Subject: Coil vehicle for slitting and pressing lines

We are a small firm that builds coil-handling equipment to order, one plant at a time. We need a rail-guided vehicle that carries a single steel coil, turns it and moves it crosswise. We expect to build about 12 a year, each with its own short track.

Payload is 10 t. The usual coil is 1,250 mm across, 880 mm wide and lies with its bore horizontal. The track must match our customers' other cars: 30 kg/m light rail to GB/T 11264 at 1,400 mm centres, on a concrete floor that takes anchors. We need at least 2 m of travel.

On one side of the track stands the machine. There the coil must go in straight, square to the track and with its bore parallel to it, over at least the last 800 mm, until its centre is 900 mm or more outside the rail. Supports may stand on the floor there. On the other side the coil must also reach 900 mm outside the rail, turned by 180 degrees, but no support can stand there. Mandrels take the coil by its bore, at 1,250 to 1,400 mm above the floor on the machine's side and 1,100 to 1,400 mm on the other.

At the machine the vehicle must stand within 2 mm of the same place along the track, and stay there during the transfer.

Speeds: 0.4 m/s along the track, 0.2 m/s crosswise, half a turn within 30 s. Duty is eight coils an hour, indoors, in dust and some oil.

Nothing may stand higher than 2,900 mm, because a crane passes above. Vehicle and track together may weigh 9 t without the coil. The supply is 400 V three-phase, with 12.2 kW of installed power.

People work in the hall, so it must stop for an obstacle on its track and have an emergency stop.

**Design reasoning**

**What a coil beside the track does**

1. *The overhang sets the sizes.* Ten tonnes weigh 98 kN. The coil must stand 900 mm outside a rail that lies 700 mm from the track's middle, so moments, not weight, decide the structure.

2. *A car on a car, with a swinging arm.* I weigh three layouts at the brief's limits.
   - A turntable on a crosswise car needs a track outside the left rail, where no support may stand.
   - A telescopic arm on a pillar in the track's middle must reach 1,600 mm to either side: 98 × 1.6 = 157 kN m.
   - A child car that runs out onto two ground docks leaves the arm short.

   I take the third. The pillar stands 470 mm left of the middle and the arm reaches 1,310 mm: 98 × 1.31 = 128 kN m, about 135 with the arm. The coil then stands 1,780 mm left of the middle. To the right it stands at 840 mm, and at 1,740 mm after the child's 900 mm stroke.

3. *Hooks, not ballast.* To the left the coil hangs 1,080 mm outside the rail and tips the vehicle with 106 kN m. After the vehicle's own weight, an estimated 64 kN of lift remains at the right wheels. Ballast over that rail would weigh 6.5 t and break the 9 t limit. Ten hooks reach under the rail heads instead, eight of them on the right: 64 / 8 = 8 kN each on average. They hang on disc springs so that they share the load, and each has two rollers set 0.5 mm clear.

**Turning and lifting on one pillar**

4. *Pillar.* It is 240 mm thick with a 148 mm bore and turns in two 22228 bearings 1,282 mm apart: 135 / 1.282 = 105 kN each. The carriage slides on two PTFE-lined bushes 465 mm apart: 135 / 0.465 = 290 kN, or 290,000 / (240 × 80) = 15 MPa.

5. *The lift cylinder stands inside the pillar.* Its barrel is 535 mm long; on top of the swing actuator it would bring the height to 3,142 mm. A crosshead carries its force out through two slots. They lie across the arm, near the neutral axis. The whole ring sees about 62 MPa, but the slots' ends an estimated 350, so the pillar is quenched and tempered 42CrMo4, which yields at 500 MPa in 240 mm bar.

6. *Lift force.* Coil and arm weigh 113 kN; the bushes add up to 2 × 290 × 0.15 = 87 kN. That is 200 kN against 210 rated and 235 at the relief valve.

7. *Swing.* A hydraulic rack-and-pinion actuator gives 13 kN m, 15 at peak. The hardest case in normal running is a brake stop of the parent. Its 40 N m brake gives 40 × 48 / 0.16 = 12 kN on about 16 t, or 0.75 m/s²: 10 t × 0.75 m/s² × 1.31 m = 10 kN m. Closed valves hold the arm.

**A frame that twists**

8. *Column.* A closed box of 640 × 245 mm with 20 and 25 mm walls sees about 190 kN m at its foot, or 64 MPa. Its base laps the near side beam and a 30 mm deck between the child's two cross beams. Below, the stop plate closes the same bay.

9. *Child wheels.* The frame's twist puts an estimated 188 kN on the near rear wheel. The wheel overhangs its bearings, so the one beside it takes 188 × 199 / 114 = 328 kN against a static rating of 490. Saddles prop both rear housings, and two diaphragms keep the far beam square.

10. *Hold-down.* A roller on each side runs under the channel's top flange and takes up to 111 kN (rating 340). It stays under the flange over the whole stroke. The flange is 40 mm wear plate.

**Moving, and standing still**

11. *Along the track.* A driven right wheel would hang free with the coil on the left, and a left one carries little with the coil on the right, so a pinion on a floor rack drives. 1,450 / 48 rpm on a 320 mm pinion gives 0.51 m/s. About 16 t at 0.5 m/s² need 8 kN, and rolling about 1.6, against 10.3 rated. Two polyurethane buffers meet at each end; they take 3.2 kJ, and the laden car with its spinning motor brings about 2.4.

12. *Crosswise.* A 2.2 kW servo gearmotor drives the rear axles at 0.26 m/s. With the coil toward the docks the front wheels carry most, so a chain in each side beam drives them too. The strips leave a 10 mm gap at the docks and fall 1 in 20 at their ends. Climbing out from rest takes an estimated 10 kN; the peak is 13.

13. *Lock.* A 49.9 mm bolt enters a slot 52 mm wide in the near dock. The slot is upright, so the bolt fixes the travel and bears no weight.

**Power, oil and cables**

14. Installed power is 5.5 + 2.2 + 4 kW and 0.24 kW at 24 V: 11.9 kW. One 11 l/min power unit serves lift and swing; on a 125 mm piston that gives 15 mm/s. It hangs on the inner face of the far side beam's nose. Sealed switchgear hangs on the left sill, away from the oil. One drag chain follows the parent and a second the child. Hoses climb inside the column.

**Making twelve a year**

- Moulds and patterns don't pay at 12 a year, so frames are cut, bent and welded, mostly from S355 plate and tube.
- Weldments are stress-relieved, the child's at 550 °C at most, so that its S690QL column base keeps its temper. Bearing seats keep 3 mm of stock a side and are bored in line afterwards.
- Axles, journals and crosshead are machined from 42CrMo4.
- Running strips and top flanges are 450 HB wear plate. The parent's are welded on after stress relief, which would soften them, and before boring; their own seams stay unrelieved.
- Rails, rack, the parent's wheels, bearings, gearmotors, actuator, cylinder and power unit are bought.

**Assembly and service**

1. Anchor the soles, docks and rack bed; lay, clip and grout the rails.
2. Roll the parent on from the track's end, so that its hooks pass under the rail heads. Fit the gearmotor, set the backlash with two jack screws, and fit the end stops.
3. Fit the child's bearings, gearmotor, axles and chains. The drive axles' caps are open, so that an anvil supports the inner ring during pressing.
4. Bring in the carriage from the front and lower the pillar through it. Push in the crosshead through the head's window; fit top journal and actuator.
5. Roll the child in, and set its hold-downs by their eccentric pins. Only then screw on the lug with its buffers, which hangs too low to pass over the sills.
6. Shim, screw and pin the arm. Shim the docks' strips to the laden parent.

Chain slack is taken up by an idler in a slot. Bushes and sealed bearings need no greasing.

**Check against the brief**

- Payload 10 t: sized for it against yielding, with 320 MPa in the column base's nose against 460 allowed; the fatigue of the seams there, of the pillar's slots and of the child's axles is still to be worked out before release, and the whole to be tested.
- Rails and 1,400 mm centres: met. Travel: met, 2,350 mm.
- Straight run: met, 900 mm. Coil outside the rail: met, 1,040 and 1,080 mm.
- Bore parallel to the track on both sides, and 180 degrees between them: met.
- Bore height: 1,235 to 1,465 mm at the machine and 1,065 to 1,465 opposite, by geometry; sag to be tested. But to draw out crosswise from under a held coil the cradle must drop 30 mm, as its outer pad stands that far above the coil's lowest line. Opposite, where the child must stay home while the arm is that low, the cradle leaves along the track, in line with the bore, and need only come clear of the coil; at the machine, 1,250 − 30 = 1,220 is missed by 15 mm. The outer pad must come lower, or the unladen arm go down more than 245 mm there.
- Stopping place: about ±1.2 mm at the lock with the play of the bolt's guide, met there; at the coil to be tested.
- Speeds: met by ratio, 0.51 and 0.26 m/s; half a turn in 20 s.
- Eight coils an hour: to be tested. There is no oil cooler; I estimate ten.
- Height: met, 2,607 mm. Mass: met by estimate, 7.6 t from the frames' sizes and 8.1 t summed over the pieces.
- 400 V and 12.2 kW: met, 11.9 kW.
- Obstacle and emergency stop: radar at both ends and a two-channel button; to be tested. The radars report only to the controller; as they guard people, they must be safety-rated and open the safety relay too.
- Dust and oil: bearings and switchgear are sealed; to be tested.

The model below still lacks three changes due before release: the cradle's way out at the machine's lowest mandrel, safety-rated radars that open the safety relay, and the stop circuit that sees the arm's direction and trips before the sagging arm meets the frame.

Trade-offs I accept, save where a change must come before release:

- Nothing mechanical keeps the arm from being lowered onto its own frame. Toward the docks it has 910 − 640 = 270 mm, and the controller stops it at 230. The full 400 mm is allowed only to the left with the child home; two safety switches back up the child's place, but not the arm's direction. That need is missed. Before release the stop circuit must see that direction too, trip before the arm, sagging under its coil, meets the frame, in mid-swing as well as toward the docks, and be tried unladen. The laden cradle's sag has to be worked out first, over the far channel and over the cross beam: it sets the heights at which the circuit trips, and with them the switches' places.
- In mid-swing the cradle passes 37 mm above the far channel, so sag matters there.
- The lift has little in hand at the highest bush friction, which must be measured under load before release. A 125% test load should be set on the raised arm by crane.
- The column base's nose sees an estimated 320 MPa, in compression only. At 30 mm S355 yields at 345, and lifting gear asks for 345 / 1.5 = 230. The base is therefore S690QL, which allows 690 / 1.5 = 460. It is no stiffer than S355, so the nose draws no more load, as a thicker one would; in return the plate costs more and is preheated for welding. Against fatigue its seams are no better than in S355. Compression and stress relief help them, but at eight coils an hour their life is still to be worked out before release.

design.py (build123d, millimetres) builds the pieces and their assembly, and ends with product, the parts list, where each made piece names the folder of its shop programs. Its other words: bodies: what moves as one, the first standing still; joins: how the copies of a body hold; joints: a tree, each at 0 in the pose drawn; stops: copies that meet at the end of a range; couples: gears, screws, belts and cables; cables: drawn only; order: each copy with the way it comes from, and how far; show: about six seconds of the product at work; stands: false if it is held, hung or bolted down; mounted: what a wall, door or bench holds; yearly: how many are made in a year; spec: the ratings, loads, sizes and flows of such a product; drives: what moves each axis; tools: tool points with their payload; unit: two parts of one bought reducer or screw; tolerances: datums, sizes and fits that matter, by piece. Part 1 of 5:

FILE: design.py
"""Rotating parent-and-child coil transport vehicle, 10 t.

x: the child's travel, y: the parent's travel, z: up. Plates lie on z = 0, turned pieces stand along z.
"""
import math

from build123d import *


# ---- Axes
TRAVEL = (-550, 1800)  # parent, on this length of track
SHUTTLE = 900  # child, out to the ends of the docks
SWING = 90  # to each side
LIFT = 400  # stroke
LOCK_STROKE = 80
PARENT_Y = -580  # centre line of the parent; its pieces are placed from there
PILLAR_X, PILLAR_Y = -470, -640  # swing axis; column, head and arm are placed from there
SIDES = (-1, 1)
CORNERS = [(sx, sy) for sy in SIDES for sx in SIDES]

# ---- Threads and fits
PITCH = {6: 1, 8: 1.25, 10: 1.5, 12: 1.75, 16: 2, 20: 2.5}
CLEAR = {6: 6.6, 8: 9, 10: 11, 12: 13.5, 16: 17.5, 20: 22}
COUNTERBORE = {10: (18, 79), 16: (26, 17)}  # diameter, depth
FLAT_HEAD = {6: 13.44, 8: 17.92, 10: 22.4, 12: 26.88, 16: 33.6, 20: 40.32}  # ISO 10642
WASHER, SET_SCREW = (13.5, 44, 4), (10, 60)  # ISO 7094 M12; ISO 4026
EDGE = 1  # lead-in on turned edges
BEARING_FIT, TIGHT_BEARING_FIT, LOOSE_BEARING_FIT = 0.02, 0.04, 0.03  # m6 journals; n6 journals and P7 seats; g6 journals
PRESS_FIT, BUSH_FIT = 0.08, 0.1
SLIP_FIT = 0.05
VENT_D = 12  # vents and drains a welded hollow
WELD_FIT = 0.2  # a cut hole round the tube that is welded into it
KEYS = {60: (18, 11, 7, 4.4, 63), 100: (28, 16, 10, 6.4, 56)}  # DIN 6885 by shaft: width, height, depth in shaft, depth in hub, length

# ---- Track
RAIL_X, RAIL_LENGTH = 700, 5080
RAIL_HIGH, RAIL_FOOT, RAIL_HEAD, RAIL_WEB = 108, 108, 60, 12  # GB/T 11264, 30 kg/m
RAIL_TOE, RAIL_HEAD_HIGH, RAIL_SLOPE = 8, 26, 0.25
SOLE, SOLE_PACKER = (216, 100, 25), (50, 50, 15)  # the packers level the rails for grouting
RAIL_Z = SOLE[2] + SOLE_PACKER[2]
RAIL_TOP = RAIL_Z + RAIL_HIGH
SOLE_ENDS, SOLE_MIDDLES = (-2280, 2075), {-1: (-1150, 450), 1: (-950, 850)}  # the middle ones, by rail
SOLE_ANCHORS = [(s * 83, s * 75) for s in SIDES]  # M20 anchors in two ears, outside the rail's foot and clear of the clips
CLIP_TOE, CLIP_HEEL, CLIP_SCREW, CLIP_HIGH = 42, 55, 68, 26  # from the rail's centre; low, so that the hooks' rollers pass
CLIP_FOOT, CLIP_RELIEF = 15, 1  # the clip bridges from its foot to the rail, so the screw presses the rail down
MODULE, PINION_TEETH, RACK_TEETH = 10, 32, 160
RACK_PITCH = math.pi * MODULE
RACK_X, RACK_WIDE, RACK_HIGH = -240, 60, 80
RACK_SCREWS = 15  # three to each length
RACK_SCREW_STEP = RACK_TEETH * RACK_PITCH / RACK_SCREWS
RACK_EYE, RACK_EYE_D = (140, 28), 20  # a cross hole: from the far end, from the underside
BED_X, BED_Y, BED = -275, 90, (160, 5140, 20)
PACKER, PACKER_X, PACKERS, PACKER_STEP, PACKER_ANCHOR_X = (70, 100, 80), -315, 6, 960, -328  # an M16 anchor through each
RACK_Z = PACKER[2] + BED[2]
SCALE, SCALE_X = (30, 5000, 1), -288
DOCK_Y = 885  # from the parent's centre line
DOCK_CLIP_Y = 170  # from each dock's centre line to its two pairs of rail clips
DOCK_BASE, DOCK_BASE_X = (780, 620, RAIL_Z), 725
DOCK_ANCHORS, DOCK_ANCHOR_D = (680, 520), 30
DOCK_START, DOCK_END, DOCK_WEB_T = 900, 1505, 100
TRACK_JOINT = (888, 898)  # the ends of the parent's and the docks' strips: 6 for running play and 4 for the build
STRIP_EASE, STRIP_LEAD_IN = (20, 1), 3  # the ends fall 1 in 20, and narrow for the wheels' flanges
DOCK_SHIM_T, DOCK_SCREW_STEP, DOCK_SCREW_SINK = 3, 230, 1  # shims of 0 to 6 set each dock's strips within 0.2 of the laden parent's
DOCK_TIP_Z, DOCK_NECK, DOCK_HEEL_X, DOCK_WAIST = 300, (1135, 215), 780, (875, 220)
WEDGE, WEDGE_X, WEDGE_LAND = (120, 170, 200), 1015, 5
SOCKET, SOCKET_X, SOCKET_RIB = (350, 130, 100), 410, (80, 65, 20)
SOCKET_SLOT, SOCKET_SLOT_UP, SOCKET_LEAD_IN = (64, 52), 3, 2  # upright, so that the bolt fixes the travel and bears no weight or uplift
END_STOP, END_STOP_X = (200, 175, 80), -870
END_STOP_FOOT, END_STOP_ANCHORS = (550, 25), (160, 300, 500)  # the long foot trips the slow-down switch 250 before the buffers meet
TRAY_X, TRAY_Y, TRAY, TRAY_T = -1080, 860, (120, 50, 1400), 3  # begins behind the drag chain's fixed end

# ---- Parent
CHANNEL_X = (-1015, 885)
CHANNEL_LENGTH, CHANNEL_MID = CHANNEL_X[1] - CHANNEL_X[0], sum(CHANNEL_X) / 2
CHANNEL_IN, FLANGE_WIDE, FLANGE_T = 790, 135, 30
TOP_FLANGE_T = 40  # wear plate: the hold-down rollers run under it
WEB_OUT, WEB_T, STRIP_T = 910, 40, 15
OVERHANG = CHANNEL_IN + FLANGE_WIDE - WEB_OUT
STRIP_IN, STRIP_WIDE = DOCK_Y - DOCK_WEB_T, 80  # the strip's inner edge guides the child
SILL_Z, SILL_HIGH, SILL_WALL, SILL_R = 210, 160, 10, 15
SILL_TOP = SILL_Z + SILL_HIGH
WEB_Z = SILL_TOP + FLANGE_T
TRACK_Z = WEB_Z + STRIP_T  # where the child's wheels run
CHILD_WHEEL_D, CHILD_WHEEL_PLAY = 200, 8  # the driven wheels never touch the top flange
WEB_HIGH = STRIP_T + CHILD_WHEEL_D + CHILD_WHEEL_PLAY
WEB_TOP = WEB_Z + WEB_HIGH
OUTER_SILL_X, OUTER_SILL_WIDE = 810, 80
INNER_SILL_X, INNER_SILL_WIDE = 685, 120
END_PLATE_T = 20
END_PLATE_LONG = 2 * OUTER_SILL_X + OUTER_SILL_WIDE
SILL_LONG = 2 * (WEB_OUT - END_PLATE_T)
RING_Y, RING_X, RING_WIDE = 515, 360, 100  # centre lines of the bracing ring
BRACE_RUN = INNER_SILL_X - INNER_SILL_WIDE / 2 - RING_X
WHEEL_OUT, WHEEL_D, WHEEL_RIM_D, WHEEL_WIDE, WHEEL_GROOVE = 210, 320, 350, 110, 66
WHEEL_Z = RAIL_TOP + WHEEL_D / 2
WHEEL_BEARING, WHEEL_SPACER = (80, 140, 40), (92, 24)  # BS2-2216
CHEEK_T, CHEEK_GAP, CHEEK_OUT, CHEEK_Z, CHEEK_NOSE_Z = 50, 120, 335, 180, 390
CHEEK_FACE = CHEEK_GAP / 2 + CHEEK_T
AXLE_CAP_D, AXLE_CAP_T, AXLE_CAP_PCD, AXLE_SHORT = 170, 15, 52, 1
WHEEL_FLOAT = 1  # between the welded cheeks
PINION_R = MODULE * PINION_TEETH / 2
DRIVE_OUT, DRIVE_Z = 190, RACK_Z + RACK_HIGH - MODULE + PINION_R
DRIVE_X, DRIVE_BRACKET_T, DRIVE_BRACKET_TOP = -160, 25, 510
GEARBOX_D, GEARBOX_LONG, GEARBOX_PILOT, GEARBOX_PCD = 300, 230, 160, 215
MOTOR_D, MOTOR_LONG, COWL_LONG, ROTOR_D, ROTOR_SHAFT_D = 220, 240, 140, 125, 38
MOTOR_NECK = (190, 40)
PINION_X, PINION_WIDE, PINION_HUB = RACK_X - RACK_WIDE / 2, 60, (120, 20)
PINION_SPLINE, OUTPUT_D = (8, 62, 72, 12), 90  # ISO 14 medium: teeth, minor, major, tooth width
MESH_SETTING, PILOT_LONG = 2, 20  # two set screws jack the gearbox's pilot so far up and down in its bracket, to set the backlash
KEY_HOLE_D = 24  # through the pinion, so that a key reaches the gearbox's screws in mesh
PINION_WASHER = (100, 12)
TRAVEL_RATIO = 48
DRIVE_PAD, DRIVE_PAD_Z = (340, 170, 30), 515
# Each rail hook reaches under one side of its rail's head with two rollers, and comes off sideways. It hangs on two stacks of disc springs, so that
# the eight right ones share the 64 kN that they take when the coil points away from the docks
HOOKS = [(-RAIL_X, s * 720, 1) for s in SIDES] + [(RAIL_X, s * (815 - 125 * k), (-1) ** k) for s in SIDES for k in range(4)]  # x, y, the side of the leg
HOOK_T, HOOK_BACK, HOOK_LEG, HOOK_EYE, HOOK_SEAT_T = 120, 30, 22, 23, 25  # along the rail; thickness of back and leg; from the stud to the leg's end
HOOK_SCREW_X, HOOK_EAR, HOOK_SPOT = (-70, 100), 25, (42, 2)  # about the line of the rollers' load; beyond the screws; spot face for the springs
HOOK_SCREW, HOOK_SPRING = (20, 40, 16, 22, 30, 14), (20.4, 40, 12)  # ISO 7379: shoulder, thread, head. Four discs, 12.6 free: 1.5 kN as fitted, 4.5 kN at 1.2 more
HOOK_ROLLER, HOOK_COLLAR, HOOK_STUD, HOOK_NUT = (20, 52, 24), (24, 18), 41, (30, 18)  # NUKRE 52, ISO 8673 M20 x 1.5
HOOK_REACH, HOOK_GAP, HOOK_STUD_STEP = 15, 0.5, 64  # from the rail's centre to a roller; set with the stud's eccentric; along the rail
HOOK_Z = SILL_Z - HOOK_SEAT_T
LOCK_Y, LOCK_Z, LOCK_D, LOCK_LONG, LOCK_NOSE = 840, 105, 50, 195, (40, 25)
LOCK_GUIDE_X, LOCK_GUIDE_T, LOCK_BRACKET_X, LOCK_BRACKET_T, LOCK_PLATE_WIDE = 245, 100, 100, 20, 100
LOCK_CYLINDER, LOCK_ROD_D, LOCK_SCREWS = (55, 220), 20, 76
LOCK_MOTOR, LOCK_MOTOR_OFFSET, LOCK_GEAR_WIDE, LOCK_GEAR_T, LOCK_PLUG = (50, 140), 56, 60, 30, 15
STRIKER_Y, STRIKER_Z, STRIKER_T, STRIKER_SWITCH_X = 190, 115, 100, -885
BUFFER, BUFFER_STUD = (125, 125), 35  # two meet at each end and take 3.2 kJ; the laden car has 2.4 kJ at full speed
STRIKER_R = BUFFER[0] / 2 + 2.5
SHELF, SHELF_Y, SHUTTLE_CHAIN_Y = (1340, 210, 10), -95, -140
CHAIN_ARM, CHAIN_ARM_Y, DRAG_CHAIN = (350, 60, 10), 80, (50, 25)  # the drag chains' inner width and height
SILL_WAYS, SILL_WAY_D, SENSOR_WAY_D, MOTOR_WAY = (-740, SHUTTLE_CHAIN_Y, 740), 50, 16.5, (190, 290, 30)  # cable holes; the motor's: x, z, diameter
STOP_Y, STOP_Z, STOP_PAD, SHUTTLE_BUFFER = -30, 300, (130, 150, 20), (125, 50)  # the child's buffers, under its middle
STOP_HOME = INNER_SILL_WIDE / 2 + STOP_PAD[2] - INNER_SILL_X  # the left pad's face

# ---- Child
CHILD_Z, CHILD_HIGH = 390, 250
CHILD_TOP = CHILD_Z + CHILD_HIGH
BEAM_X, BEAM_IN, BEAM_WIDE = (-1440, 700), 615, 150
BEAM_WEB_T, BEAM_STRIP_T, BEAM_END_R, BEAM_BEND_R = 20, 10, 40, 15
BEAM_NOSE_HIGH, BEAM_NOSE_X = 130, (-1270, -1050)
# A chain in each side beam drives the front wheel too, which carries the coil when the arm points to the docks
CHAIN_PITCH, CHAIN_ROLLER, CHAIN_PLATE, CHAIN_WIDTHS = 19.05, 12.07, 16.1, (11.68, 19.3)  # ISO 606 12B-1
SPROCKET_TEETH, SPROCKET_D, SPROCKET_T, SPROCKET_HUB_D = 24, 154, 11.1, 126
CHAIN_WINDOWS = [(-930, 130, 56), (380, 130, 74), (620, 90, 56)]  # x, length, width: behind the rear sprocket, under the idler, ahead of the front one
# The drive reverses, so a rigid idler takes up the slack: lifted by 38 it takes the new chain's 5, and in its slot 19 more, which is an offset link
IDLER_TEETH, IDLER_D, IDLER_BEARING, IDLER_RACE_WIDE, IDLER_WASHER = 15, 99, (16, 40, 12), 18, (17, 40, 6)
IDLER_AT, IDLER_LIFT, IDLER_SETTING = 1173, 38, (-8, 48)  # from the rear axle; over the straight strand; down and up
REAR_AXLE_X, WHEELBASE, CHILD_AXLE_Z = -790, 1350, TRACK_Z + CHILD_WHEEL_D / 2
CHILD_WHEEL_X = (REAR_AXLE_X, REAR_AXLE_X + WHEELBASE)
# An idle roller on each side holds the child down, the near one with up to 111 kN. It stays under the top flange over the whole shuttle
HOLD_ROLLER, HOLD_X, HOLD_GAP = (65, 180, 75), -80, 1
HOLD_THROW, HOLD_SHANK_D, HOLD_TAIL = 3, (80, 65), 10  # the pin is eccentric, to set the gap; in the outer and the inner web; beyond that
HOLD_COLLAR, HOLD_TOMMY, HOLD_GROOVE, HOLD_CAP = (100, 15), (8, 12), (11, 4), (90, 8)  # holes for a tommy bar; groove for the set screw
HOLD_STEP_R = 5  # fillet at the shank's step
HOLD_Z, HOLD_PIN_X = WEB_TOP - HOLD_GAP - HOLD_ROLLER[1] / 2, HOLD_X - HOLD_THROW
BEAM_Y = BEAM_IN + BEAM_WIDE / 2
HUB_D, HUB_LONG, HUB_PROUD, HUB_SHOULDER_D, HUB_RECESS = 200, 58, 20, 145, 3
HUB_BEARING, MAIN_BEARING = (90, 160, 48), (100, 165, 52)  # BS2-2218 locates the axle; 23120 floats beside the wheel and takes up to 330 kN
HUB_CAP_T, HUB_CAP_PCD = 25, 178
HUB_CAP_BORE = 120  # at the drive axles: a split anvil reaches through it to the sealed bearing's inner ring, and the opened circlip passes
# A circlip DIN 471 90 x 3 holds each axle in its locating bearing
CIRCLIP, CIRCLIP_LUG, CIRCLIP_GROOVE = (3, 8.2, 10), (7, 8.8, 3.5), (86.5, 3.15)  # thickness, width, gap; width, height, hole; diameter, width
HOUSING_SADDLE = (65, 25)  # height, thickness; it props the inner end of each rear main housing
# The column's base keeps the near side beam square against its overhung wheel. In the far one two diaphragms do so: against the rear housings, and behind the chain's window
BEAM_DIAPHRAGM_T, CHAIN_WAY_D = 25, 50
BEAM_DIAPHRAGM_X = (REAR_AXLE_X + HUB_D / 2, -1030)  # their rear faces
CHILD_FLANGE_Y, CHILD_FLANGE_D, CHILD_FLANGE_T, CHILD_WHEEL_WIDE = 771, 230, 12, 89
COLLAR_D, COLLAR_FILLET, DRIVE_AXLE_D, DRIVE_AXLE_GAP = 114, 2, 60, 2
CROSS_X, CROSS_T, CROSS_TOP_T = (-300, 60), 15, 25
CROSS_SLOT_X, CROSS_SLOT_Y, CROSS_SLOT_R = (-125, 0), (-570, 10), 40
# Under the column a deck and the stop plate close the bay between the two cross beams. A wall closes the wide one beside its slot, and diaphragms stand under the bracket's toe
BAY_DECK_T, DIAPHRAGM_Y, BAY_END, BAY_HORN = 30, -240, -200, (60, 10)  # the deck runs out along both beams: width, y
DOUBLER, DOUBLER_COPE, GUSSET, GUSSET_Z = (455, 230, 12), (50, 25), (430, 350, 15), CHILD_Z
REAR_BEAM_X, REAR_BEAM_WIDE, REAR_BEAM_WALL, REAR_BEAM_R = -615, 100, 16, 24
SHUTTLE_BOX, SHUTTLE_MOTOR, SHUTTLE_OFFSET = (180, 130), (130, 230), 150
TORQUE_ARM, TORQUE_RING, TORQUE_SLEEVE = (60, 20), (44, 19), (13, 18)  # the gearbox rides on its axles and leans on two rubber rings
STOP_PLATE_Y, STOP_PLATE_T, STOP_CHAIN_X, CABLE_RISE_X = (-BEAM_IN, 40), 30, -425, -505
STOP_HORN = (10, 350)  # beyond a half round the stop plate runs out along both cross beams, to where they bend less: width, y
STOP_LUG_T, STOP_LUG_Z, STOP_SCREWS = 100, 238, (140, 56)
STOP_LUG_LONG = -2 * STOP_HOME - SHUTTLE - 2 * SHUTTLE_BUFFER[1]
STOP_LUG_X = STOP_HOME + SHUTTLE_BUFFER[1] + STOP_LUG_LONG / 2

# ---- Column and head; y from the pillar's axis
BASE_T, BASE_BACK, BASE_NOSE, BASE_NOSE_R = 30, -692, (420, -140), 40  # the base bridges both webs of the near side beam, and tapers over the deck: width, y
COLUMN_Z, COLUMN_TOP = CHILD_TOP + BASE_T, 2060
COLUMN_WIDE, COLUMN_BACK, COLUMN_FRONT = 640, -610, -365
COLUMN_SIDE_T, COLUMN_BACK_T, COLUMN_FRONT_T, COLUMN_BEND_R = 25, 20, 25, 40
COLUMN_IN = COLUMN_WIDE - 2 * COLUMN_SIDE_T
COLUMN_ROOM = (COLUMN_BACK + COLUMN_BACK_T, COLUMN_FRONT - COLUMN_FRONT_T)
COLUMN_ROOM_Y = sum(COLUMN_ROOM) / 2
COLUMN_FOOT, COLUMN_BROW = (40, 85), (45, 120)  # run and rise of the two slopes
HOOD_Z, HOOD_KNEE = 1900, -140  # the hood narrows to the head's neck as far as its knee
DECK_T, DECK_HOLE_D = 30, 320
COVER_T, FLOOR_Z, FLOOR_T = 3, 925, 20
WAY_D, WAY_X = 70, 230  # the column is a closed box but for these ways for hoses and cables
WAY_LOW_Z, WAY_HIGH, WAY_SLOT, WAY_DECK_Y, IO_WAY_D = 830, (-210, 1985), (100, 36), -290, 50
NAMEPLATE, NAMEPLATE_Z, NAMEPLATE_RIM = (400, 240, 2), 1510, 12
# The power unit hangs inside the far side beam's nose, clear of the lowered cradle; its motor and pump lie in the oil
UNIT_X, TANK, TANK_WALL, TANK_SCREWS = -1210, (400, 180, 250), 5, [(s * 212, z) for s in SIDES for z in (190, 230)]
PUMP_MOTOR, PUMP_LONG, PUMP_Z, MANIFOLD, MANIFOLD_Z, VALVE_STEP = (150, 220), 110, 100, (110, 130, 90), 20, 56
BRACKET_WIDE, BRACKET_T, BRACKET_TOP = 370, 25, 1045
BRACKET_FRONT, BRACKET_BACK, BRACKET_FOOT, BRACKET_ARC = 195, -200, -178, (-60, 815)
HEAD_BACK, HEAD_FRONT, HEAD_WIDE, NECK_WIDE = -430, 185, 830, 560
HEAD_TOP, HEAD_TOP_T, HEAD_END_T, COVE_R, COVE_T = 2345, 40, 20, 115, 12
HEAD_UNDER = HEAD_TOP - HEAD_TOP_T
HEAD_WINDOW, HEAD_COVER = (70, 112), (130, 116)
ACTUATOR_SCREWS = [(x, y) for x in (-190, 190) for y in (25, 145)]
ACTUATOR_DOWELS, HOUSING_SUNK = [(x, 85) for x in (-190, 190)], 2  # the dowels take the torque; the housing ends under the faced top
ACTUATOR_PORTS, ACTUATOR_WAYS = [(-120, -165), (0, -178), (120, -165)], (36, 26, 36)  # hose, encoder, hose: their ends are fitted first and dropped through
ACTUATOR_BASE, ACTUATOR_FLANGE = (340, 325, 55), (430, 180, 30)
ACTUATOR_D, ACTUATOR_HIGH, ACTUATOR_LID_T = 250, 252, 10
BARREL_D, BARREL_LONG, BARREL_Y, BARREL_Z = 230, 440, -130, 135
TUBE_D, TUBE_END, PISTON_D, PISTON_LONG, SWING_PINION_R = 125, 500, 100, 620, 100
SPLINE = (10, 82, 92, 12)  # ISO 14 medium: teeth, minor, major, tooth width

# ---- Pillar
PILLAR_D, PILLAR_PLAY, PILLAR_BORE, PILLAR_SEAT, PILLAR_LEAD_IN = 240, 0.3, 148, (148.5, 15), (0.3, 3)
PILLAR_Z, PILLAR_LONG, PILLAR_PCD = 1093, 1110, 198
PILLAR_TOP = PILLAR_Z + PILLAR_LONG
PILLAR_SCREW_ANGLES = [s * 90 + a for s in SIDES for a in (-52, -26, 26, 52)]  # clear of the slots
DOWEL = (20, 60)  # two take the swing's torque into the pillar
JOURNAL_FLANGE_T, JOURNAL_SHOULDER_D, JOURNAL_BORE = 35, 165, 56
SWING_BEARING = (140, 250, 68)  # 22228; the lower one also takes the weight, 117 kN, and aligns itself
LOWER_BEARING_Z, UPPER_BEARING_Z = 978, 2260
JOURNAL_END, JOURNAL_CAP_T, JOURNAL_CAP_PCD = LOWER_BEARING_Z + 1 - PILLAR_Z, 12, 112  # short, so that the cap clamps the inner ring
HOUSING_D, HOUSING_PCD, HOUSING_HOLE_D = 298, 274, 224
LOWER_HOUSING, UPPER_HOUSING_Z = (915, 1047), 2250
BEARING_COVER_T, BEARING_COVER_BORE = 8, 170
CYLINDER = (145, 125, 80)  # outside, bore, rod
CYLINDER_Z, CYLINDER_BASE, CYLINDER_PISTON, CYLINDER_GLAND, CYLINDER_PCD = PILLAR_Z + PILLAR_SEAT[1], 30, 60, 45, 88
STEM_D, STEM_Z = 54, 900  # brings the cylinder's ports out under the bracket
ROD_FLANGE, CROSSHEAD_SCREWS = (140, 25), [(-52, 0), (52, 0)]  # no hole where the crosshead bends most
CROSSHEAD, CROSSHEAD_Z, CROSSHEAD_PLAY, CROSSHEAD_EDGE = (296, 60, 100), 2070, 0.2, 10
# In the pillar's slots the crosshead runs on bronze liners, with room for the 0.7 by which the laden sleeve shifts
LINER, LINER_X, LINER_PLAY, LINER_SCREW_STEP, LINER_SEAT_R = (48, 75, 5), 92, 1.8, 45, 2
SLOT_R, WINDOW_R, SLOT_OVER = 16, 10.5, (20, 5)  # the slots' upper corners; those of the sleeve's windows; beyond the stroke, below and above
SLOT_LONG = LIFT + CROSSHEAD[2] + sum(SLOT_OVER)
SLOT_MID = CROSSHEAD_Z - LIFT - SLOT_OVER[0] + SLOT_LONG / 2 - PILLAR_Z

# ---- Carriage and arm; y from the pillar's axis
SLEEVE_D, SLEEVE_BORE, SLEEVE_Z, SLEEVE_LONG = 299, 249, 1500, 720
BUSH_D, BUSH_LONG, BUSH_Z, WIPER_T = 260, 80, (1510, 1975), 10  # the lower wiper stays on the pillar at the end of the stroke
CARRIAGE_WIDE, CARRIAGE_BACK, CARRIAGE_FRONT = 510, -240, 440
CARRIAGE_Z, CARRIAGE_TOP, CARRIAGE_SIDE_T, CARRIAGE_T = 1360, 1885, 40, 25
CARRIAGE_IN, CARRIAGE_HIGH = CARRIAGE_WIDE - 2 * CARRIAGE_SIDE_T, CARRIAGE_TOP - CARRIAGE_Z
CARRIAGE_FLOOR_Z, EYE_HOLES = 1640, [(-180, 375), (180, 375)]
ARM_T, ARM_BACK, ARM_FRONT, ARM_BEVEL = 90, 215, 485, 40
SHIM, SHIM_AT = (200, 460, 2), (335, 1615)  # fills the play of the fork on each side
FORK_IN = CARRIAGE_WIDE + 2 * SHIM[2]
ARM_BOLTS = [(y, z) for y in (275, 400) for z in (1428, 1768)]
ARM_PIN, ARM_PIN_D, ARM_PIN_FIT = (335, 1685), 50, 0.04
ARM_KNEE, ARM_CALF, ARM_THROAT, ARM_SHIN = 1375, (285, 1205), 1530, (550, 1350)
HEEL, HEEL_R, BOSS_R, BOSS_T = (530, 1065), 135, 155, 60
ARM_PLATE_Z, ARM_PLATE_T = 1010, 30
REACH, COIL_Z, COIL = 1310, 1465, (1250, 305, 880)
CRADLE_T, CRADLE_Z, CRADLE_KNEE, CRADLE_TIP, CRADLE_R, CRADLE_LOW = 60, 700, 925, 1555, 765, 830
CRADLE_IN = FORK_IN + 2 * (ARM_T + BOSS_T)
CRADLE_BACK, SKIN_T, SKIN_BEND_R, SKIN_INSET = 690, 12, 25, 6
SADDLE_ANGLE, SKIN_ANGLE, SKIN_KNEE = 15, 30, 1030
PAD, PAD_SHIFT, PAD_SCREW_STEP, PAD_SINK = (780, 90, 20), -10, 230, 2

# ---- Sensors, switchgear and the drag chains' end brackets: length, width, height
DEVICES = {
    "Supply box": (160, 100, 80), "Junction box": (300, 130, 130), "Travel inverter": (320, 180, 160), "Contactor": (150, 70, 100), "Servo drive": (220, 110, 150),
    "Obstacle sensor": (80, 80, 50), "Position laser": (100, 60, 110), "Scale reader": (60, 40, 45), "Dock switch": (80, 40, 80), "Limit switch": (40, 40, 20),
    "Coil sensor": (100, 70, 60), "Stop button box": (70, 70, 55), "Remote IO": (130, 100, 45), "Travel chain end": (64, 60, 35), "Shuttle chain end": (64, 60, 35)}
EAR, EAR_T = 20, 8
SILL_DEVICES = {"Junction box": -130, "Travel inverter": -500, "Contactor": 215, "Servo drive": 480}  # y along the left sill
NEAR_DEVICES = {"Obstacle sensor": (-450, 280), "Dock switch": (SOCKET_X, 224)}  # x, z on the end plates
FAR_DEVICES = {"Obstacle sensor": (-480, 290), "Scale reader": (SCALE_X, 235), "Position laser": (100, 290)}
COLUMN_DEVICES = {"Stop button box": (1720, SENSOR_WAY_D), "Remote IO": (1850, IO_WAY_D)}  # z on the left side, and the cable hole behind
HOME_SWITCH_IN = 10  # from the stop lug's end, so that the child is home for 30 at most
LIFT_SWITCH, SWITCH_PLATE = (175, 1950), (100, 100, 10)  # y, z under the column's deck; it sees the sleeve until the arm is 270 down
SILL_EARTH, LUG = (70, -45), (19, 1, 6)  # earth screw; its lug: length, thickness, barrel
CHILD_EARTH, TOOTHED_WASHER_T = (-390, SHUTTLE_CHAIN_Y - 22), 0.7  # the child's earth screw, on its stop plate
COIL_SENSOR, SUPPLY_BOX_Y = (-100, 1780), -70  # x, z on the arm's plate
TRAVEL_CHAIN_Y, SHUTTLE_CHAIN_X = PARENT_Y + CHAIN_ARM_Y + sum(TRAVEL) / 2, STOP_CHAIN_X + SHUTTLE / 2  # each drag chain is fixed at the middle of its travel
TRAVEL_CHAIN_R, TRAVEL_OVERRUN = 160, 210  # the drag chain runs on past both ends of the travel, for the buffers' stroke

LOW = (Align.CENTER, Align.CENTER, Align.MIN)
HIGH = (Align.CENTER, Align.CENTER, Align.MAX)
PX, NX, PY, NY, PZ, NZ = (1, 0, 0), (-1, 0, 0), (0, 1, 0), (0, -1, 0), (0, 0, 1), (0, 0, -1)


# ======== Features that many pieces share

def polar(centre, radius, angle):
    return centre[0] + radius * math.cos(math.radians(angle)), centre[1] + radius * math.sin(math.radians(angle))


def grid(x, y):
    return [(sx * x / 2, sy * y / 2) for sx, sy in CORNERS]


def ring(pcd, count, start=0):
    return [polar((0, 0), pcd / 2, start + 360 * k / count) for k in range(count)]


def at(x, y, z, up=PZ, along=None):
    """A place with its z along up and its x along along."""
    return Location(Plane((x, y, z), x_dir=along or (PY if up[0] else PX), z_dir=up))


def on(points, z, up=PZ):
    """Places for holes or screws on the face at height z."""
    return [at(x, y, z, up) for x, y in points]


def bore(places, d, depth):
    with Locations(*places):
        Cylinder(d / 2, depth, align=HIGH, mode=Mode.SUBTRACT)


def tap(places, d, depth, drilled=None):
    """Threads; the tap drill goes three pitches further, or as far as drilled."""
    bore(places, d, depth)
    bore(places, d - PITCH[d], drilled or depth + 3 * PITCH[d])


def sink(places, d, head, depth):
    """Holes with a 90 degree countersink, or a lead-in."""
    bore(places, d, depth)
    with Locations(*places):
        Cone(d / 2, head / 2, (head - d) / 2, align=HIGH, mode=Mode.SUBTRACT)


def counterbore(places, d, depth):
    bore(places, CLEAR[d], depth)
    bore(places, *COUNTERBORE[d])


def shaft_keyway(d, z):
    """A closed keyway on the +x side of a shaft along z."""
    wide, _, deep, _, long = KEYS[d]
    with BuildSketch(Plane((d / 2 - deep, 0, z), x_dir=PZ, z_dir=PX)) as slot:
        SlotOverall(long, wide)
    return slot.sketch


def hub_keyway(d):
    wide, _, _, deep, _ = KEYS[d]
    with BuildSketch() as slot:
        Rectangle(d / 2 + deep, wide, align=(Align.MIN, Align.CENTER))
    return slot.sketch


def half_section(points, edge=EDGE):
    """The section of a turned piece from (radius, z) points, with its square outer edges broken."""
    area = sum(a[0] * b[1] - b[0] * a[1] for a, b in zip(points, points[1:] + points[:1]))
    corners = []
    for before, here, after in zip(points[-1:] + points[:-1], points, points[1:] + points[:1]):
        back, ahead = Vector(before) - Vector(here), Vector(after) - Vector(here)
        square = abs(back.dot(ahead)) < 1e-6 and min(back.length, ahead.length) > 2 * edge
        if square and here[0] and ahead.cross(back).Z * area > 0:
            corners += [Vector(here) + back.normalized() * edge, Vector(here) + ahead.normalized() * edge]
        else:
            corners.append(Vector(here))
    return Plane.XZ * Face(Wire.make_polygon(corners))


def round_roots(section, corners, radius):
    """Fillets the inside corners of a turned piece's section, given as (radius, z)."""
    return section.fillet_2d(radius, [section.vertices().sort_by_distance((r, 0, z))[0] for r, z in corners])


def bent_section(line, thickness, radius):
    """The section of a bent plate from its middle line and inner bend radius."""
    line = [Vector(p) for p in line]
    ways = [(b - a).normalized() for a, b in zip(line, line[1:])]
    faces = []
    for side in SIDES:
        normals = [Vector(-w.Y, w.X) * side * thickness / 2 for w in ways]
        edges, start = [], line[0] + normals[0]
        for corner, a, b, na, nb in zip(line[1:], ways, ways[1:], normals, normals[1:]):
            back = (radius + thickness / 2) * math.tan(math.radians(a.get_angle(b)) / 2)
            first, last = corner - a * back + na, corner + b * back + nb
            edges += [Edge.make_line(start, first), Edge.make_tangent_arc(first, a, last)]
            start = last
        faces.append((line[0] + normals[0], [*edges, Edge.make_line(start, line[-1] + normals[-1])], line[-1] + normals[-1]))
    (a0, one, a1), (b0, other, b1) = faces
    return Face(Wire([*one, Edge.make_line(a1, b1), *other[::-1], Edge.make_line(b0, a0)]))


def inside(line, by):
    """The line moved to its left."""
    line = [Vector(p) for p in line]
    normals = [Vector(a.Y - b.Y, b.X - a.X).normalized() for a, b in zip(line, line[1:])]
    return [tuple(p + (m + n) * (by / (1 + m.dot(n))))[:2] for p, m, n in zip(line, normals[:1] + normals, normals + normals[-1:])]


def spline_points(play=0, spline=SPLINE):
    teeth, minor, major, wide = spline
    points = []
    for k in range(teeth):
        for d, side in ((minor, -1), (major, -1), (major, 1), (minor, 1)):
            points.append(polar((0, 0), (d - play) / 2, 360 * k / teeth + side * math.degrees(math.asin((wide - play) / (d - play)))))
    return points


def ears(name, x=0, y=0, upright=False):
    """The two screw holes of a sensor or switchgear case."""
    step = (DEVICES[name][0] + EAR) / 2
    return [(x, y + s * step) if upright else (x + s * step, y) for s in SIDES]


def flat_bar(long, wide, thick):
    with BuildPart() as bar:
        Box(long, wide, thick, align=LOW)
    return bar.part


def plate(outline, thick):
    with BuildPart() as piece:
        with BuildSketch():
            Polygon(*outline, align=None)
        extrude(amount=thick, dir=PZ)
    return piece.part


def bent_plate(line, thick, radius, wide):
    with BuildPart() as piece:
        extrude(bent_section(line, thick, radius), amount=wide, dir=PZ)
    return piece.part


def bushing(inner, outer, long, edge=EDGE):
    with BuildPart() as piece:
        revolve(half_section([(inner / 2, 0), (outer / 2, 0), (outer / 2, long), (inner / 2, long)], edge), Axis.Z)
    return piece.part


def hollow_section(wide, high, wall, radius, long, mitres=(0, 0)):
    """Rectangular tube along x, about its middle; mitres: of the first and the last end."""
    with BuildPart() as tube:
        with BuildSketch(Plane.YZ):
            RectangleRounded(wide, high, radius)
            RectangleRounded(wide - 2 * wall, high - 2 * wall, radius - wall, mode=Mode.SUBTRACT)
        extrude(amount=long / 2 + wide, both=True)
        for end, mitre in zip(SIDES, mitres):
            split(bisect_by=Plane((end * long / 2, 0, 0), z_dir=(-end, end * math.tan(math.radians(mitre)), 0)))
    return tube.part


# ======== Track

def make_sole_plate():
    with BuildPart() as sole:
        with BuildSketch() as outline:
            Rectangle(*SOLE[:2])
            with Locations(*SOLE_ANCHORS):
                Rectangle(*SOLE_PACKER[:2])
            fillet([outline.vertices().sort_by_distance((x - s * SOLE_PACKER[0] / 2, s * SOLE[1] / 2))[0] for s, (x, _) in zip(SIDES, SOLE_ANCHORS)], 10)
        extrude(amount=SOLE[2])
        bore(on([(s * CLIP_SCREW, 0) for s in SIDES], SOLE[2]), 16, SOLE[2])
        bore(on(SOLE_ANCHORS, SOLE[2]), CLEAR[20], SOLE[2])
    return sole.part


def make_sole_packer():
    with BuildPart() as packer:
        Box(*SOLE_PACKER, align=LOW)
        bore([at(0, 0, SOLE_PACKER[2])], CLEAR[20] + 2, SOLE_PACKER[2])
    return packer.part


CLIP_WIDE = SOLE[0] / 2 - CLIP_TOE
CLIP_STEP = RAIL_TOE + (RAIL_FOOT / 2 - CLIP_TOE) * RAIL_SLOPE  # the toe bears on the rail's foot


def make_rail_clip():
    with BuildPart() as clip:
        with Locations((CLIP_TOE - CLIP_SCREW, 0)):
            Box(CLIP_WIDE, SOLE[1], CLIP_HIGH, align=(Align.MIN, Align.CENTER, Align.MIN))
            Box(CLIP_HEEL - CLIP_TOE, SOLE[1], CLIP_STEP, align=(Align.MIN, Align.CENTER, Align.MIN), mode=Mode.SUBTRACT)
            Box(CLIP_WIDE - CLIP_FOOT, SOLE[1], CLIP_RELIEF, align=(Align.MIN, Align.CENTER, Align.MIN), mode=Mode.SUBTRACT)
        sink([at(0, 0, CLIP_HIGH)], CLEAR[16], FLAT_HEAD[16], CLIP_HIGH)
    return clip.part


RACK_Y = PARENT_Y - WEB_OUT - DRIVE_OUT + (RACK_TEETH / 2 - 24.5) * RACK_PITCH  # its middle; a gap lies under the pinion
RACK_HOLES = [(0, (k - RACK_SCREWS // 2) * RACK_SCREW_STEP) for k in range(RACK_SCREWS)]
PACKER_Y = [(k - (PACKERS - 1) / 2) * PACKER_STEP for k in range(PACKERS)]


def make_rack_bed():
    with BuildPart() as bed:
        Box(*BED, align=LOW)
        sink(on([(RACK_X - BED_X, RACK_Y - BED_Y + y) for _, y in RACK_HOLES], 0, NZ), CLEAR[12], FLAT_HEAD[12], BED[2])
        bore(on([(PACKER_ANCHOR_X - BED_X, y) for y in PACKER_Y], BED[2]), CLEAR[16], BED[2])
    return bed.part


def make_bed_packer():
    with BuildPart() as packer:
        Box(*PACKER, align=LOW)
        bore([at(PACKER_ANCHOR_X - PACKER_X, 0, PACKER[2])], CLEAR[16] + 2.5, PACKER[2])
    return packer.part


def make_dock_base():
    with BuildPart() as base:
        Box(*DOCK_BASE, align=LOW)
        bore(on(grid(*DOCK_ANCHORS), DOCK_BASE[2]), DOCK_ANCHOR_D, DOCK_BASE[2])  # for M24 anchors
        bore(on([(RAIL_X + s * CLIP_SCREW - DOCK_BASE_X, k * DOCK_CLIP_Y) for s, k in CORNERS], DOCK_BASE[2]), 16, DOCK_BASE[2])
    return base.part


DOCK_TOP, DOCK_STRIP_LONG, DOCK_STRIP_X = WEB_Z - DOCK_SHIM_T, DOCK_END - TRACK_JOINT[1], (TRACK_JOINT[1] + DOCK_END) / 2
DOCK_STRIP_HOLES = [(k * DOCK_SCREW_STEP, 0) for k in (-1, 0, 1)]


def make_dock_web():
    foot, toe = DOCK_BASE[2], DOCK_BASE_X + DOCK_BASE[0] / 2
    with BuildPart() as web:
        with BuildSketch(Pos(-DOCK_START, -foot)):
            with BuildLine():
                Polyline((DOCK_HEEL_X, foot), (toe, foot), DOCK_NECK, (DOCK_END, DOCK_TIP_Z), (DOCK_END, DOCK_TOP), (DOCK_START, DOCK_TOP))
                ThreePointArc((DOCK_START, DOCK_TOP), DOCK_WAIST, (DOCK_HEEL_X, foot))  # clears the parent's sill
            make_face()
        extrude(amount=DOCK_WEB_T, dir=PZ)
        tap([at(DOCK_STRIP_X - DOCK_START + x, DOCK_TOP - foot, DOCK_WEB_T / 2, PY) for x, _ in DOCK_STRIP_HOLES], 10, 25)
    return web.part


def make_dock_wedge():
    wide, high, long = WEDGE
    return plate([(0, 0), (wide, 0), (wide, WEDGE_LAND), (WEDGE_LAND, high), (0, high)], long)


def track_strip(long, wide, end):
    """A running strip, eased at its end toward +x (end 1) or -x (-1)."""
    run_, fall = STRIP_EASE
    half = [(-end * long / 2, wide / 2), (end * (long / 2 - run_), wide / 2), (end * long / 2, wide / 2 - STRIP_LEAD_IN)]
    with BuildPart() as strip:
        add(plate([*half, *[(x, -y) for x, y in half[::-1]]], STRIP_T))
        split(bisect_by=Plane((end * (long / 2 - run_), 0, STRIP_T), z_dir=(-end * fall, 0, -run_)))
    return strip.part


def make_dock_strip():
    with BuildPart() as strip:
        add(track_strip(DOCK_STRIP_LONG, DOCK_WEB_T, -1))
        sink(on(DOCK_STRIP_HOLES, STRIP_T), CLEAR[10], FLAT_HEAD[10] + 2 * DOCK_SCREW_SINK, STRIP_T)  # the heads lie below the face
    return strip.part


def make_dock_shim():
    with BuildPart() as shim:
        Box(DOCK_STRIP_LONG - 2 * (DOCK_START - TRACK_JOINT[1]), DOCK_WEB_T - 2 * STRIP_LEAD_IN, DOCK_SHIM_T, align=LOW)
        bore(on(DOCK_STRIP_HOLES, DOCK_SHIM_T), CLEAR[10] + 1, DOCK_SHIM_T)
    return shim.part


SOCKET_SLOT_AT = (DOCK_Y - LOCK_Y, LOCK_Z + SOCKET_SLOT_UP - DOCK_BASE[2])


def make_lock_socket():
    with BuildPart() as socket:
        Box(*SOCKET, align=(Align.CENTER, Align.MIN, Align.MIN))
        with BuildSketch(Pos(SOCKET_SLOT_AT)):
            SlotOverall(*SOCKET_SLOT, rotation=90)
        extrude(amount=SOCKET[2], mode=Mode.SUBTRACT)
        chamfer(socket.faces().sort_by(Axis.Z)[0].inner_wires()[0].edges(), SOCKET_LEAD_IN)
    return socket.part


def make_socket_rib():
    wide, high, thick = SOCKET_RIB
    return plate([(0, 0), (wide, 0), (wide, 10), (10, high), (0, high)], thick)


def make_end_stop():
    (long, high, thick), (toe, foot) = END_STOP, END_STOP_FOOT
    with BuildPart() as stop:
        with BuildSketch():
            Polygon((-toe, 0), (long, 0), (long, foot), (long / 4, high), (0, high), (0, foot), (-toe, foot), align=None)
        extrude(amount=thick)
        sink([at(-x, foot, thick / 2, PY) for x in END_STOP_ANCHORS], CLEAR[20], FLAT_HEAD[20] + 1, foot)  # for countersunk M20 anchors
        tap([at(0, STRIKER_Z, thick / 2, NX)], 12, BUFFER_STUD + 3)
    return stop.part


TRAY_LINE = inside([(-TRAY[0] / 2, TRAY[1]), (-TRAY[0] / 2, 0), (TRAY[0] / 2, 0), (TRAY[0] / 2, TRAY[1])], TRAY_T / 2)


def make_cable_tray():
    with BuildPart() as tray:
        extrude(bent_section(TRAY_LINE, TRAY_T, TRAY_T), amount=TRAY[2], dir=PZ)
        bore([at(0, TRAY_T, TRAY[2] * k / 6, PY) for k in (1, 3, 5)], CLEAR[8], TRAY_T)  # for M8 anchors
    return tray.part


# ======== Parent

def make_channel_web():
    return flat_bar(CHANNEL_LENGTH, WEB_HIGH, WEB_T)


def make_channel_flange():
    return flat_bar(CHANNEL_LENGTH, FLANGE_WIDE, FLANGE_T)


def make_top_flange():
    return flat_bar(CHANNEL_LENGTH, FLANGE_WIDE, TOP_FLANGE_T)


def make_wear_strip():
    return track_strip(TRACK_JOINT[0] - CHANNEL_X[0], STRIP_WIDE, 1)


def end_plate(devices, ways):
    with BuildPart() as end:
        Box(END_PLATE_LONG, SILL_HIGH, END_PLATE_T, align=(Align.CENTER, Align.MIN, Align.MIN))
        bore(on([p for name, (x, z) in devices.items() for p in ears(name, x, z - SILL_Z)], END_PLATE_T), 6, END_PLATE_T)
        for x, z, d in ways:
            bore([at(x, z - SILL_Z, END_PLATE_T)], d, END_PLATE_T)
    return end.part


def make_near_end_plate():
    return end_plate(NEAR_DEVICES, [(*NEAR_DEVICES["Obstacle sensor"], SENSOR_WAY_D), MOTOR_WAY])


def make_far_end_plate():
    return end_plate(FAR_DEVICES, [(x, z, SENSOR_WAY_D) for x, z in FAR_DEVICES.values()])


def make_inner_sill():
    with BuildPart() as sill:
        add(hollow_section(INNER_SILL_WIDE, SILL_HIGH, SILL_WALL, SILL_R, SILL_LONG))
        bore([at(x, INNER_SILL_WIDE / 2, 0, PY) for x in SILL_WAYS], SILL_WAY_D, INNER_SILL_WIDE)
    return sill.part


def make_right_sill():
    with BuildPart() as sill:
        add(hollow_section(OUTER_SILL_WIDE, SILL_HIGH, SILL_WALL, SILL_R, SILL_LONG))
        bore([at(0, 0, -SILL_HIGH / 2, NZ)], VENT_D, SILL_WALL)
    return sill.part


def make_left_sill():
    with BuildPart() as sill:
        add(hollow_section(OUTER_SILL_WIDE, SILL_HIGH, SILL_WALL, SILL_R, SILL_LONG))
        bore([at(x, OUTER_SILL_WIDE / 2, 0, PY) for x in SILL_WAYS], SILL_WAY_D, OUTER_SILL_WIDE)
        bore([at(x, OUTER_SILL_WIDE / 2, 0, PY) for name, y in SILL_DEVICES.items() for x, _ in ears(name, y)], 6, SILL_WALL)
        bore([at(SILL_EARTH[0], OUTER_SILL_WIDE / 2, SILL_EARTH[1], PY)], 6, SILL_WALL)
    return sill.part


CROSS_MEMBER = (2 * RING_X, (22.5, -22.5))  # length and mitres
BRACE = (BRACE_RUN * math.sqrt(2), (22.5, 45))


def make_cross_member():
    with BuildPart() as member:
        add(hollow_section(RING_WIDE, SILL_HIGH, SILL_WALL, SILL_R, *CROSS_MEMBER))
        bore([at(0, 0, -SILL_HIGH / 2, NZ)], VENT_D, SILL_WALL)
    return member.part


def make_brace():
    return hollow_section(RING_WIDE, SILL_HIGH, SILL_WALL, SILL_R, *BRACE)


FLANGE_NOTCH = [(0, WEB_Z + 1), (OVERHANG + 1, WEB_Z + 1), (OVERHANG + 1, SILL_TOP - 1), (0, SILL_TOP - 1)]
CHEEK_TOOLING = ring(130, 3, 90)  # hold it for boring and lie under the caps

def make_cheek():
    with BuildPart() as cheek:
        with BuildSketch(Pos(-WHEEL_OUT, -WHEEL_Z)):
            Polygon((0, CHEEK_Z), (CHEEK_OUT - 15, CHEEK_Z), (CHEEK_OUT, CHEEK_Z + 15), (CHEEK_OUT, CHEEK_NOSE_Z), (OVERHANG, WEB_TOP), (0, WEB_TOP), *FLANGE_NOTCH, align=None)
        extrude(amount=CHEEK_T)
        bore(on(CHEEK_TOOLING, CHEEK_T), CLEAR[8], CHEEK_T)
        for z, up in ((CHEEK_T, PZ), (0, NZ)):
            sink([at(0, 0, z, up)], WHEEL_BEARING[0], WHEEL_BEARING[0] + 2 * EDGE, CHEEK_T)
    return cheek.part


def make_wheel_axle():
    r, half = (WHEEL_BEARING[0] - SLIP_FIT) / 2, CHEEK_FACE - AXLE_SHORT / 2  # short, so that both caps bear on the cheeks
    with BuildPart() as axle:
        revolve(half_section([(0, -half), (r, -half), (r, half), (0, half)]), Axis.Z)
        tap(on(ring(AXLE_CAP_PCD, 4, 45), -half, NZ), 10, 19)
        tap([at(0, 0, half)], 12, 29)
    return axle.part


def axle_cap(holes, d):
    with BuildPart() as cap:
        Cylinder(AXLE_CAP_D / 2, AXLE_CAP_T, align=LOW)
        sink(on(holes, AXLE_CAP_T), CLEAR[d], FLAT_HEAD[d], AXLE_CAP_T)
    return cap.part


def make_inner_axle_cap():
    return axle_cap(ring(AXLE_CAP_PCD, 4, 45), 10)


def make_outer_axle_cap():
    return axle_cap([(0, 0)], 12)


SIDE_SPACER_Z = WHEEL_SPACER[1] / 2 + WHEEL_BEARING[2]
SIDE_SPACER_T = (CHEEK_GAP - WHEEL_FLOAT) / 2 - SIDE_SPACER_Z


def make_middle_spacer():
    return bushing(WHEEL_BEARING[0] + 0.5, *WHEEL_SPACER)


def make_side_spacer():
    return bushing(WHEEL_BEARING[0] + 0.5, WHEEL_SPACER[0], SIDE_SPACER_T)


def make_drive_bracket():
    r, top = GEARBOX_D / 2, polar((DRIVE_OUT, DRIVE_Z), GEARBOX_D / 2, 75)
    low = polar((DRIVE_OUT, DRIVE_Z), r, -105)
    with BuildPart() as bracket:
        with BuildSketch(Pos(-DRIVE_OUT, -DRIVE_Z)):
            with BuildLine():
                Polyline(top, (0, DRIVE_BRACKET_TOP), *FLANGE_NOTCH, (0, SILL_Z), low)
                ThreePointArc(low, (DRIVE_OUT + r, DRIVE_Z), top)
            make_face()
            with Locations((DRIVE_OUT, DRIVE_Z)):
                SlotOverall(GEARBOX_PILOT + 2 * MESH_SETTING + 2, GEARBOX_PILOT, rotation=90, mode=Mode.SUBTRACT)
        extrude(amount=DRIVE_BRACKET_T, dir=PZ)
        bore(on(ring(GEARBOX_PCD, 8, 22.5), DRIVE_BRACKET_T), CLEAR[12] + 2 * MESH_SETTING, DRIVE_BRACKET_T)
        bore([at(0, s * (r + 10), DRIVE_BRACKET_T / 2, (0, s, 0)) for s in SIDES], 10, r + 10)  # for the jack screws
    return bracket.part


def make_drive_pad():
    return flat_bar(*DRIVE_PAD)


def make_pinion_washer():
    return bushing(CLEAR[20], *PINION_WASHER)


HOOK_FACE, HOOK_AXIS = HOOK_ROLLER[2] + 1, HOOK_GAP + HOOK_ROLLER[1] / 2
HOOK_WAY = Vector(1, RAIL_SLOPE).normalized()  # the studs lie parallel to the underside of the rail's head


def under_head(out, down):
    """A point of the hook, measured along and square to the underside of the rail's head from the roller's inner end."""
    start = Vector(HOOK_REACH, RAIL_TOP - RAIL_HEAD_HIGH - (RAIL_HEAD / 2 - HOOK_REACH) * RAIL_SLOPE - HOOK_Z)
    point = start + HOOK_WAY * out + Vector(HOOK_WAY.Y, -HOOK_WAY.X) * down
    return point.X, point.Y


STUD_PLACES = [at(*under_head(HOOK_FACE, HOOK_AXIS), (HOOK_T + s * HOOK_STUD_STEP) / 2, tuple(HOOK_WAY), PZ) for s in SIDES]  # on the leg's inner face, z along the stud
HOOK_ENDS = (HOOK_SCREW_X[0] - HOOK_EAR, HOOK_SCREW_X[1] + HOOK_EAR)


def make_rail_hook():
    back, toe = HOOK_FACE + HOOK_LEG, HOOK_AXIS + HOOK_EYE
    leg = [under_head(HOOK_FACE, 0), under_head(HOOK_FACE, toe), under_head(back, toe), under_head(back, 0)]
    roots = [(leg[0][0], -HOOK_BACK), (leg[-1][0], -HOOK_BACK)]
    with BuildPart() as hook:
        with BuildSketch() as outline:
            Polygon((HOOK_ENDS[0], 0), (HOOK_ENDS[0], -HOOK_BACK), roots[0], *leg, roots[1], (HOOK_ENDS[1], -HOOK_BACK), (HOOK_ENDS[1], 0), align=None)
            fillet([outline.vertices().sort_by_distance(p)[0] for p in roots], 8)
        extrude(amount=HOOK_T, dir=PZ)
        bore([place * Pos(0, 0, HOOK_LEG) for place in STUD_PLACES], HOOK_COLLAR[0], HOOK_LEG)
        ears_ = [at(x, -HOOK_BACK, HOOK_T / 2, NY) for x in HOOK_SCREW_X]
        bore(ears_, HOOK_SCREW[0] + 0.5, HOOK_BACK)  # loose, so that the hook rocks and its two rollers bear alike
        bore(ears_, *HOOK_SPOT)
    return hook.part


def make_hook_seat():
    with BuildPart() as seat:
        with Locations((sum(HOOK_ENDS) / 2, 0)):
            Box(HOOK_ENDS[1] - HOOK_ENDS[0], HOOK_T, HOOK_SEAT_T, align=LOW)
        bore(on([(x, 0) for x in HOOK_SCREW_X], HOOK_SEAT_T), HOOK_SCREW[2], HOOK_SEAT_T)
    return seat.part


LOCK_PLATE = [(-LOCK_PLATE_WIDE / 2, -LOCK_PLATE_WIDE / 2), (LOCK_PLATE_WIDE / 2, -LOCK_PLATE_WIDE / 2),
              (LOCK_PLATE_WIDE / 2, SILL_TOP - LOCK_Z), (-LOCK_PLATE_WIDE / 2, SILL_TOP - LOCK_Z)]


def make_lock_guide():
    with BuildPart() as guide:
        add(plate(LOCK_PLATE, LOCK_GUIDE_T))
        sink([at(0, 0, LOCK_GUIDE_T)], LOCK_D, LOCK_D + 2 * EDGE, LOCK_GUIDE_T)
    return guide.part


def make_lock_bracket():
    with BuildPart() as bracket:
        add(plate(LOCK_PLATE, LOCK_BRACKET_T))
        bore([at(0, 0, LOCK_BRACKET_T)], LOCK_ROD_D + 4, LOCK_BRACKET_T)
        bore(on(grid(LOCK_SCREWS, LOCK_SCREWS), LOCK_BRACKET_T), 6, LOCK_BRACKET_T)
    return bracket.part


def make_lock_bolt():
    r = LOCK_D / 2 - 0.05
    with BuildPart() as bolt:
        revolve(half_section([(0, 0), (r, 0), (r, LOCK_LONG - LOCK_NOSE[1]), (LOCK_NOSE[0] / 2, LOCK_LONG), (0, LOCK_LONG)]), Axis.Z)
        tap([at(0, 0, 0, NZ)], 12, 24)
    return bolt.part


def make_striker():
    r, top, reach = STRIKER_R, SILL_Z - STRIKER_Z, -OUTER_SILL_X - END_STOP_X
    with BuildPart() as striker:
        with BuildSketch():
            Polygon((-r, -r), (r / 2, -r), (reach + 25, 0), (reach + 25, top), (reach - 25, top), (-r, r), align=None)
        extrude(amount=STRIKER_T)
        tap([at(0, 0, STRIKER_T), at(0, 0, 0, NZ)], 12, BUFFER_STUD + 3)
        tap([at(STRIKER_SWITCH_X - END_STOP_X, -r, STRIKER_T / 2 + z, NY) for z, _ in ears("Limit switch")], 6, 15)
    return striker.part


SHUTTLE_SWITCH_X = (STOP_LUG_X - STOP_LUG_LONG / 2 + HOME_SWITCH_IN, STOP_LUG_X, STOP_LUG_X + SHUTTLE)  # home; and two that the stop lug covers over the last 125 of the shuttle


def make_chain_shelf():
    holes = [p for x in SHUTTLE_SWITCH_X for p in ears("Limit switch", x, STOP_Y - SHELF_Y)] + ears("Shuttle chain end", SHUTTLE_CHAIN_X, SHUTTLE_CHAIN_Y - SHELF_Y, True)
    with BuildPart() as shelf:
        Box(*SHELF, align=LOW)
        bore(on(holes, SHELF[2]), 6, SHELF[2])
    return shelf.part


CHAIN_ARM_X = TRAY_X + (CHAIN_ARM[0] - TRAY[0]) / 2


def make_chain_arm():
    with BuildPart() as arm:
        Box(*CHAIN_ARM, align=LOW)
        bore(on(ears("Travel chain end", TRAY_X - CHAIN_ARM_X), CHAIN_ARM[2]), 6, CHAIN_ARM[2])
    return arm.part


def make_stop_pad():
    return flat_bar(*STOP_PAD)


# ======== Child frame and running gear

BEAM_UNDER = [(BEAM_X[0], CHILD_HIGH - BEAM_STRIP_T), (BEAM_X[0], CHILD_HIGH - BEAM_NOSE_HIGH), (BEAM_NOSE_X[0], CHILD_HIGH - BEAM_NOSE_HIGH),
              (BEAM_NOSE_X[1], 0), (BEAM_X[1] - BEAM_STRIP_T, 0)]
BEAM_UNDER_LINE = inside(BEAM_UNDER, BEAM_STRIP_T / 2)
BEAM_TOP_LINE = inside([(BEAM_X[1], 0), (BEAM_X[1], CHILD_HIGH), (BEAM_X[0], CHILD_HIGH)], BEAM_STRIP_T / 2)
BEAM_STRIP_WIDE = BEAM_WIDE - 2 * BEAM_WEB_T
SPROCKET_R = CHAIN_PITCH / 2 / math.sin(math.pi / SPROCKET_TEETH)
LOWER_STRAND = [(CHAIN_PITCH / 2, -SPROCKET_R), (IDLER_AT, IDLER_LIFT - SPROCKET_R), (WHEELBASE - CHAIN_PITCH / 2, -SPROCKET_R)]  # about the rear axle
IDLER_R = CHAIN_PITCH / 2 / math.sin(math.pi / IDLER_TEETH)
IDLER_UP = (Vector(inside(LOWER_STRAND, 1)[1]) - Vector(LOWER_STRAND[1])).normalized()  # toward the roller that it carries
IDLER_X, IDLER_Z, _ = Vector(REAR_AXLE_X, CHILD_AXLE_Z) + Vector(LOWER_STRAND[1]) - IDLER_UP * IDLER_R
COLLAR_Y, HUB_FACE = BEAM_IN + BEAM_WIDE - HUB_RECESS, BEAM_IN - HUB_PROUD
SPROCKET_Y = (HUB_FACE + HUB_RECESS + HUB_BEARING[2], COLLAR_Y - MAIN_BEARING[2])  # between the two bearings
CHAIN_Y = sum(SPROCKET_Y) / 2
WEB_TOOLING = [(HOLD_PIN_X + s * 110, CHILD_HIGH / 2) for s in SIDES]  # carry the boring bar's support and vent the cross beam


def beam_web(pin_d):
    with BuildPart() as web:
        with BuildSketch() as outline:
            Polygon((BEAM_X[0], CHILD_HIGH), *BEAM_UNDER[1:-1], (BEAM_X[1], 0), (BEAM_X[1], CHILD_HIGH), align=None)
            fillet(outline.vertices().sort_by_distance((BEAM_X[1], CHILD_HIGH))[0], BEAM_END_R)
            fillet([outline.vertices().sort_by_distance(p)[0] for p in BEAM_UNDER[1:4:2]], BEAM_BEND_R + BEAM_STRIP_T)
            fillet(outline.vertices().sort_by_distance(BEAM_UNDER[2])[0], BEAM_BEND_R)
            with Locations(*[(x, CHILD_AXLE_Z - CHILD_Z) for x in CHILD_WHEEL_X]):
                Circle((HUB_D + WELD_FIT) / 2, mode=Mode.SUBTRACT)
        extrude(amount=BEAM_WEB_T)
        bore(on(WEB_TOOLING, BEAM_WEB_T), CLEAR[8], BEAM_WEB_T)
        for z, up in ((BEAM_WEB_T, PZ), (0, NZ)):
            sink([at(HOLD_PIN_X, HOLD_Z - CHILD_Z, z, up)], pin_d, pin_d + 2 * EDGE, BEAM_WEB_T)
    return web.part
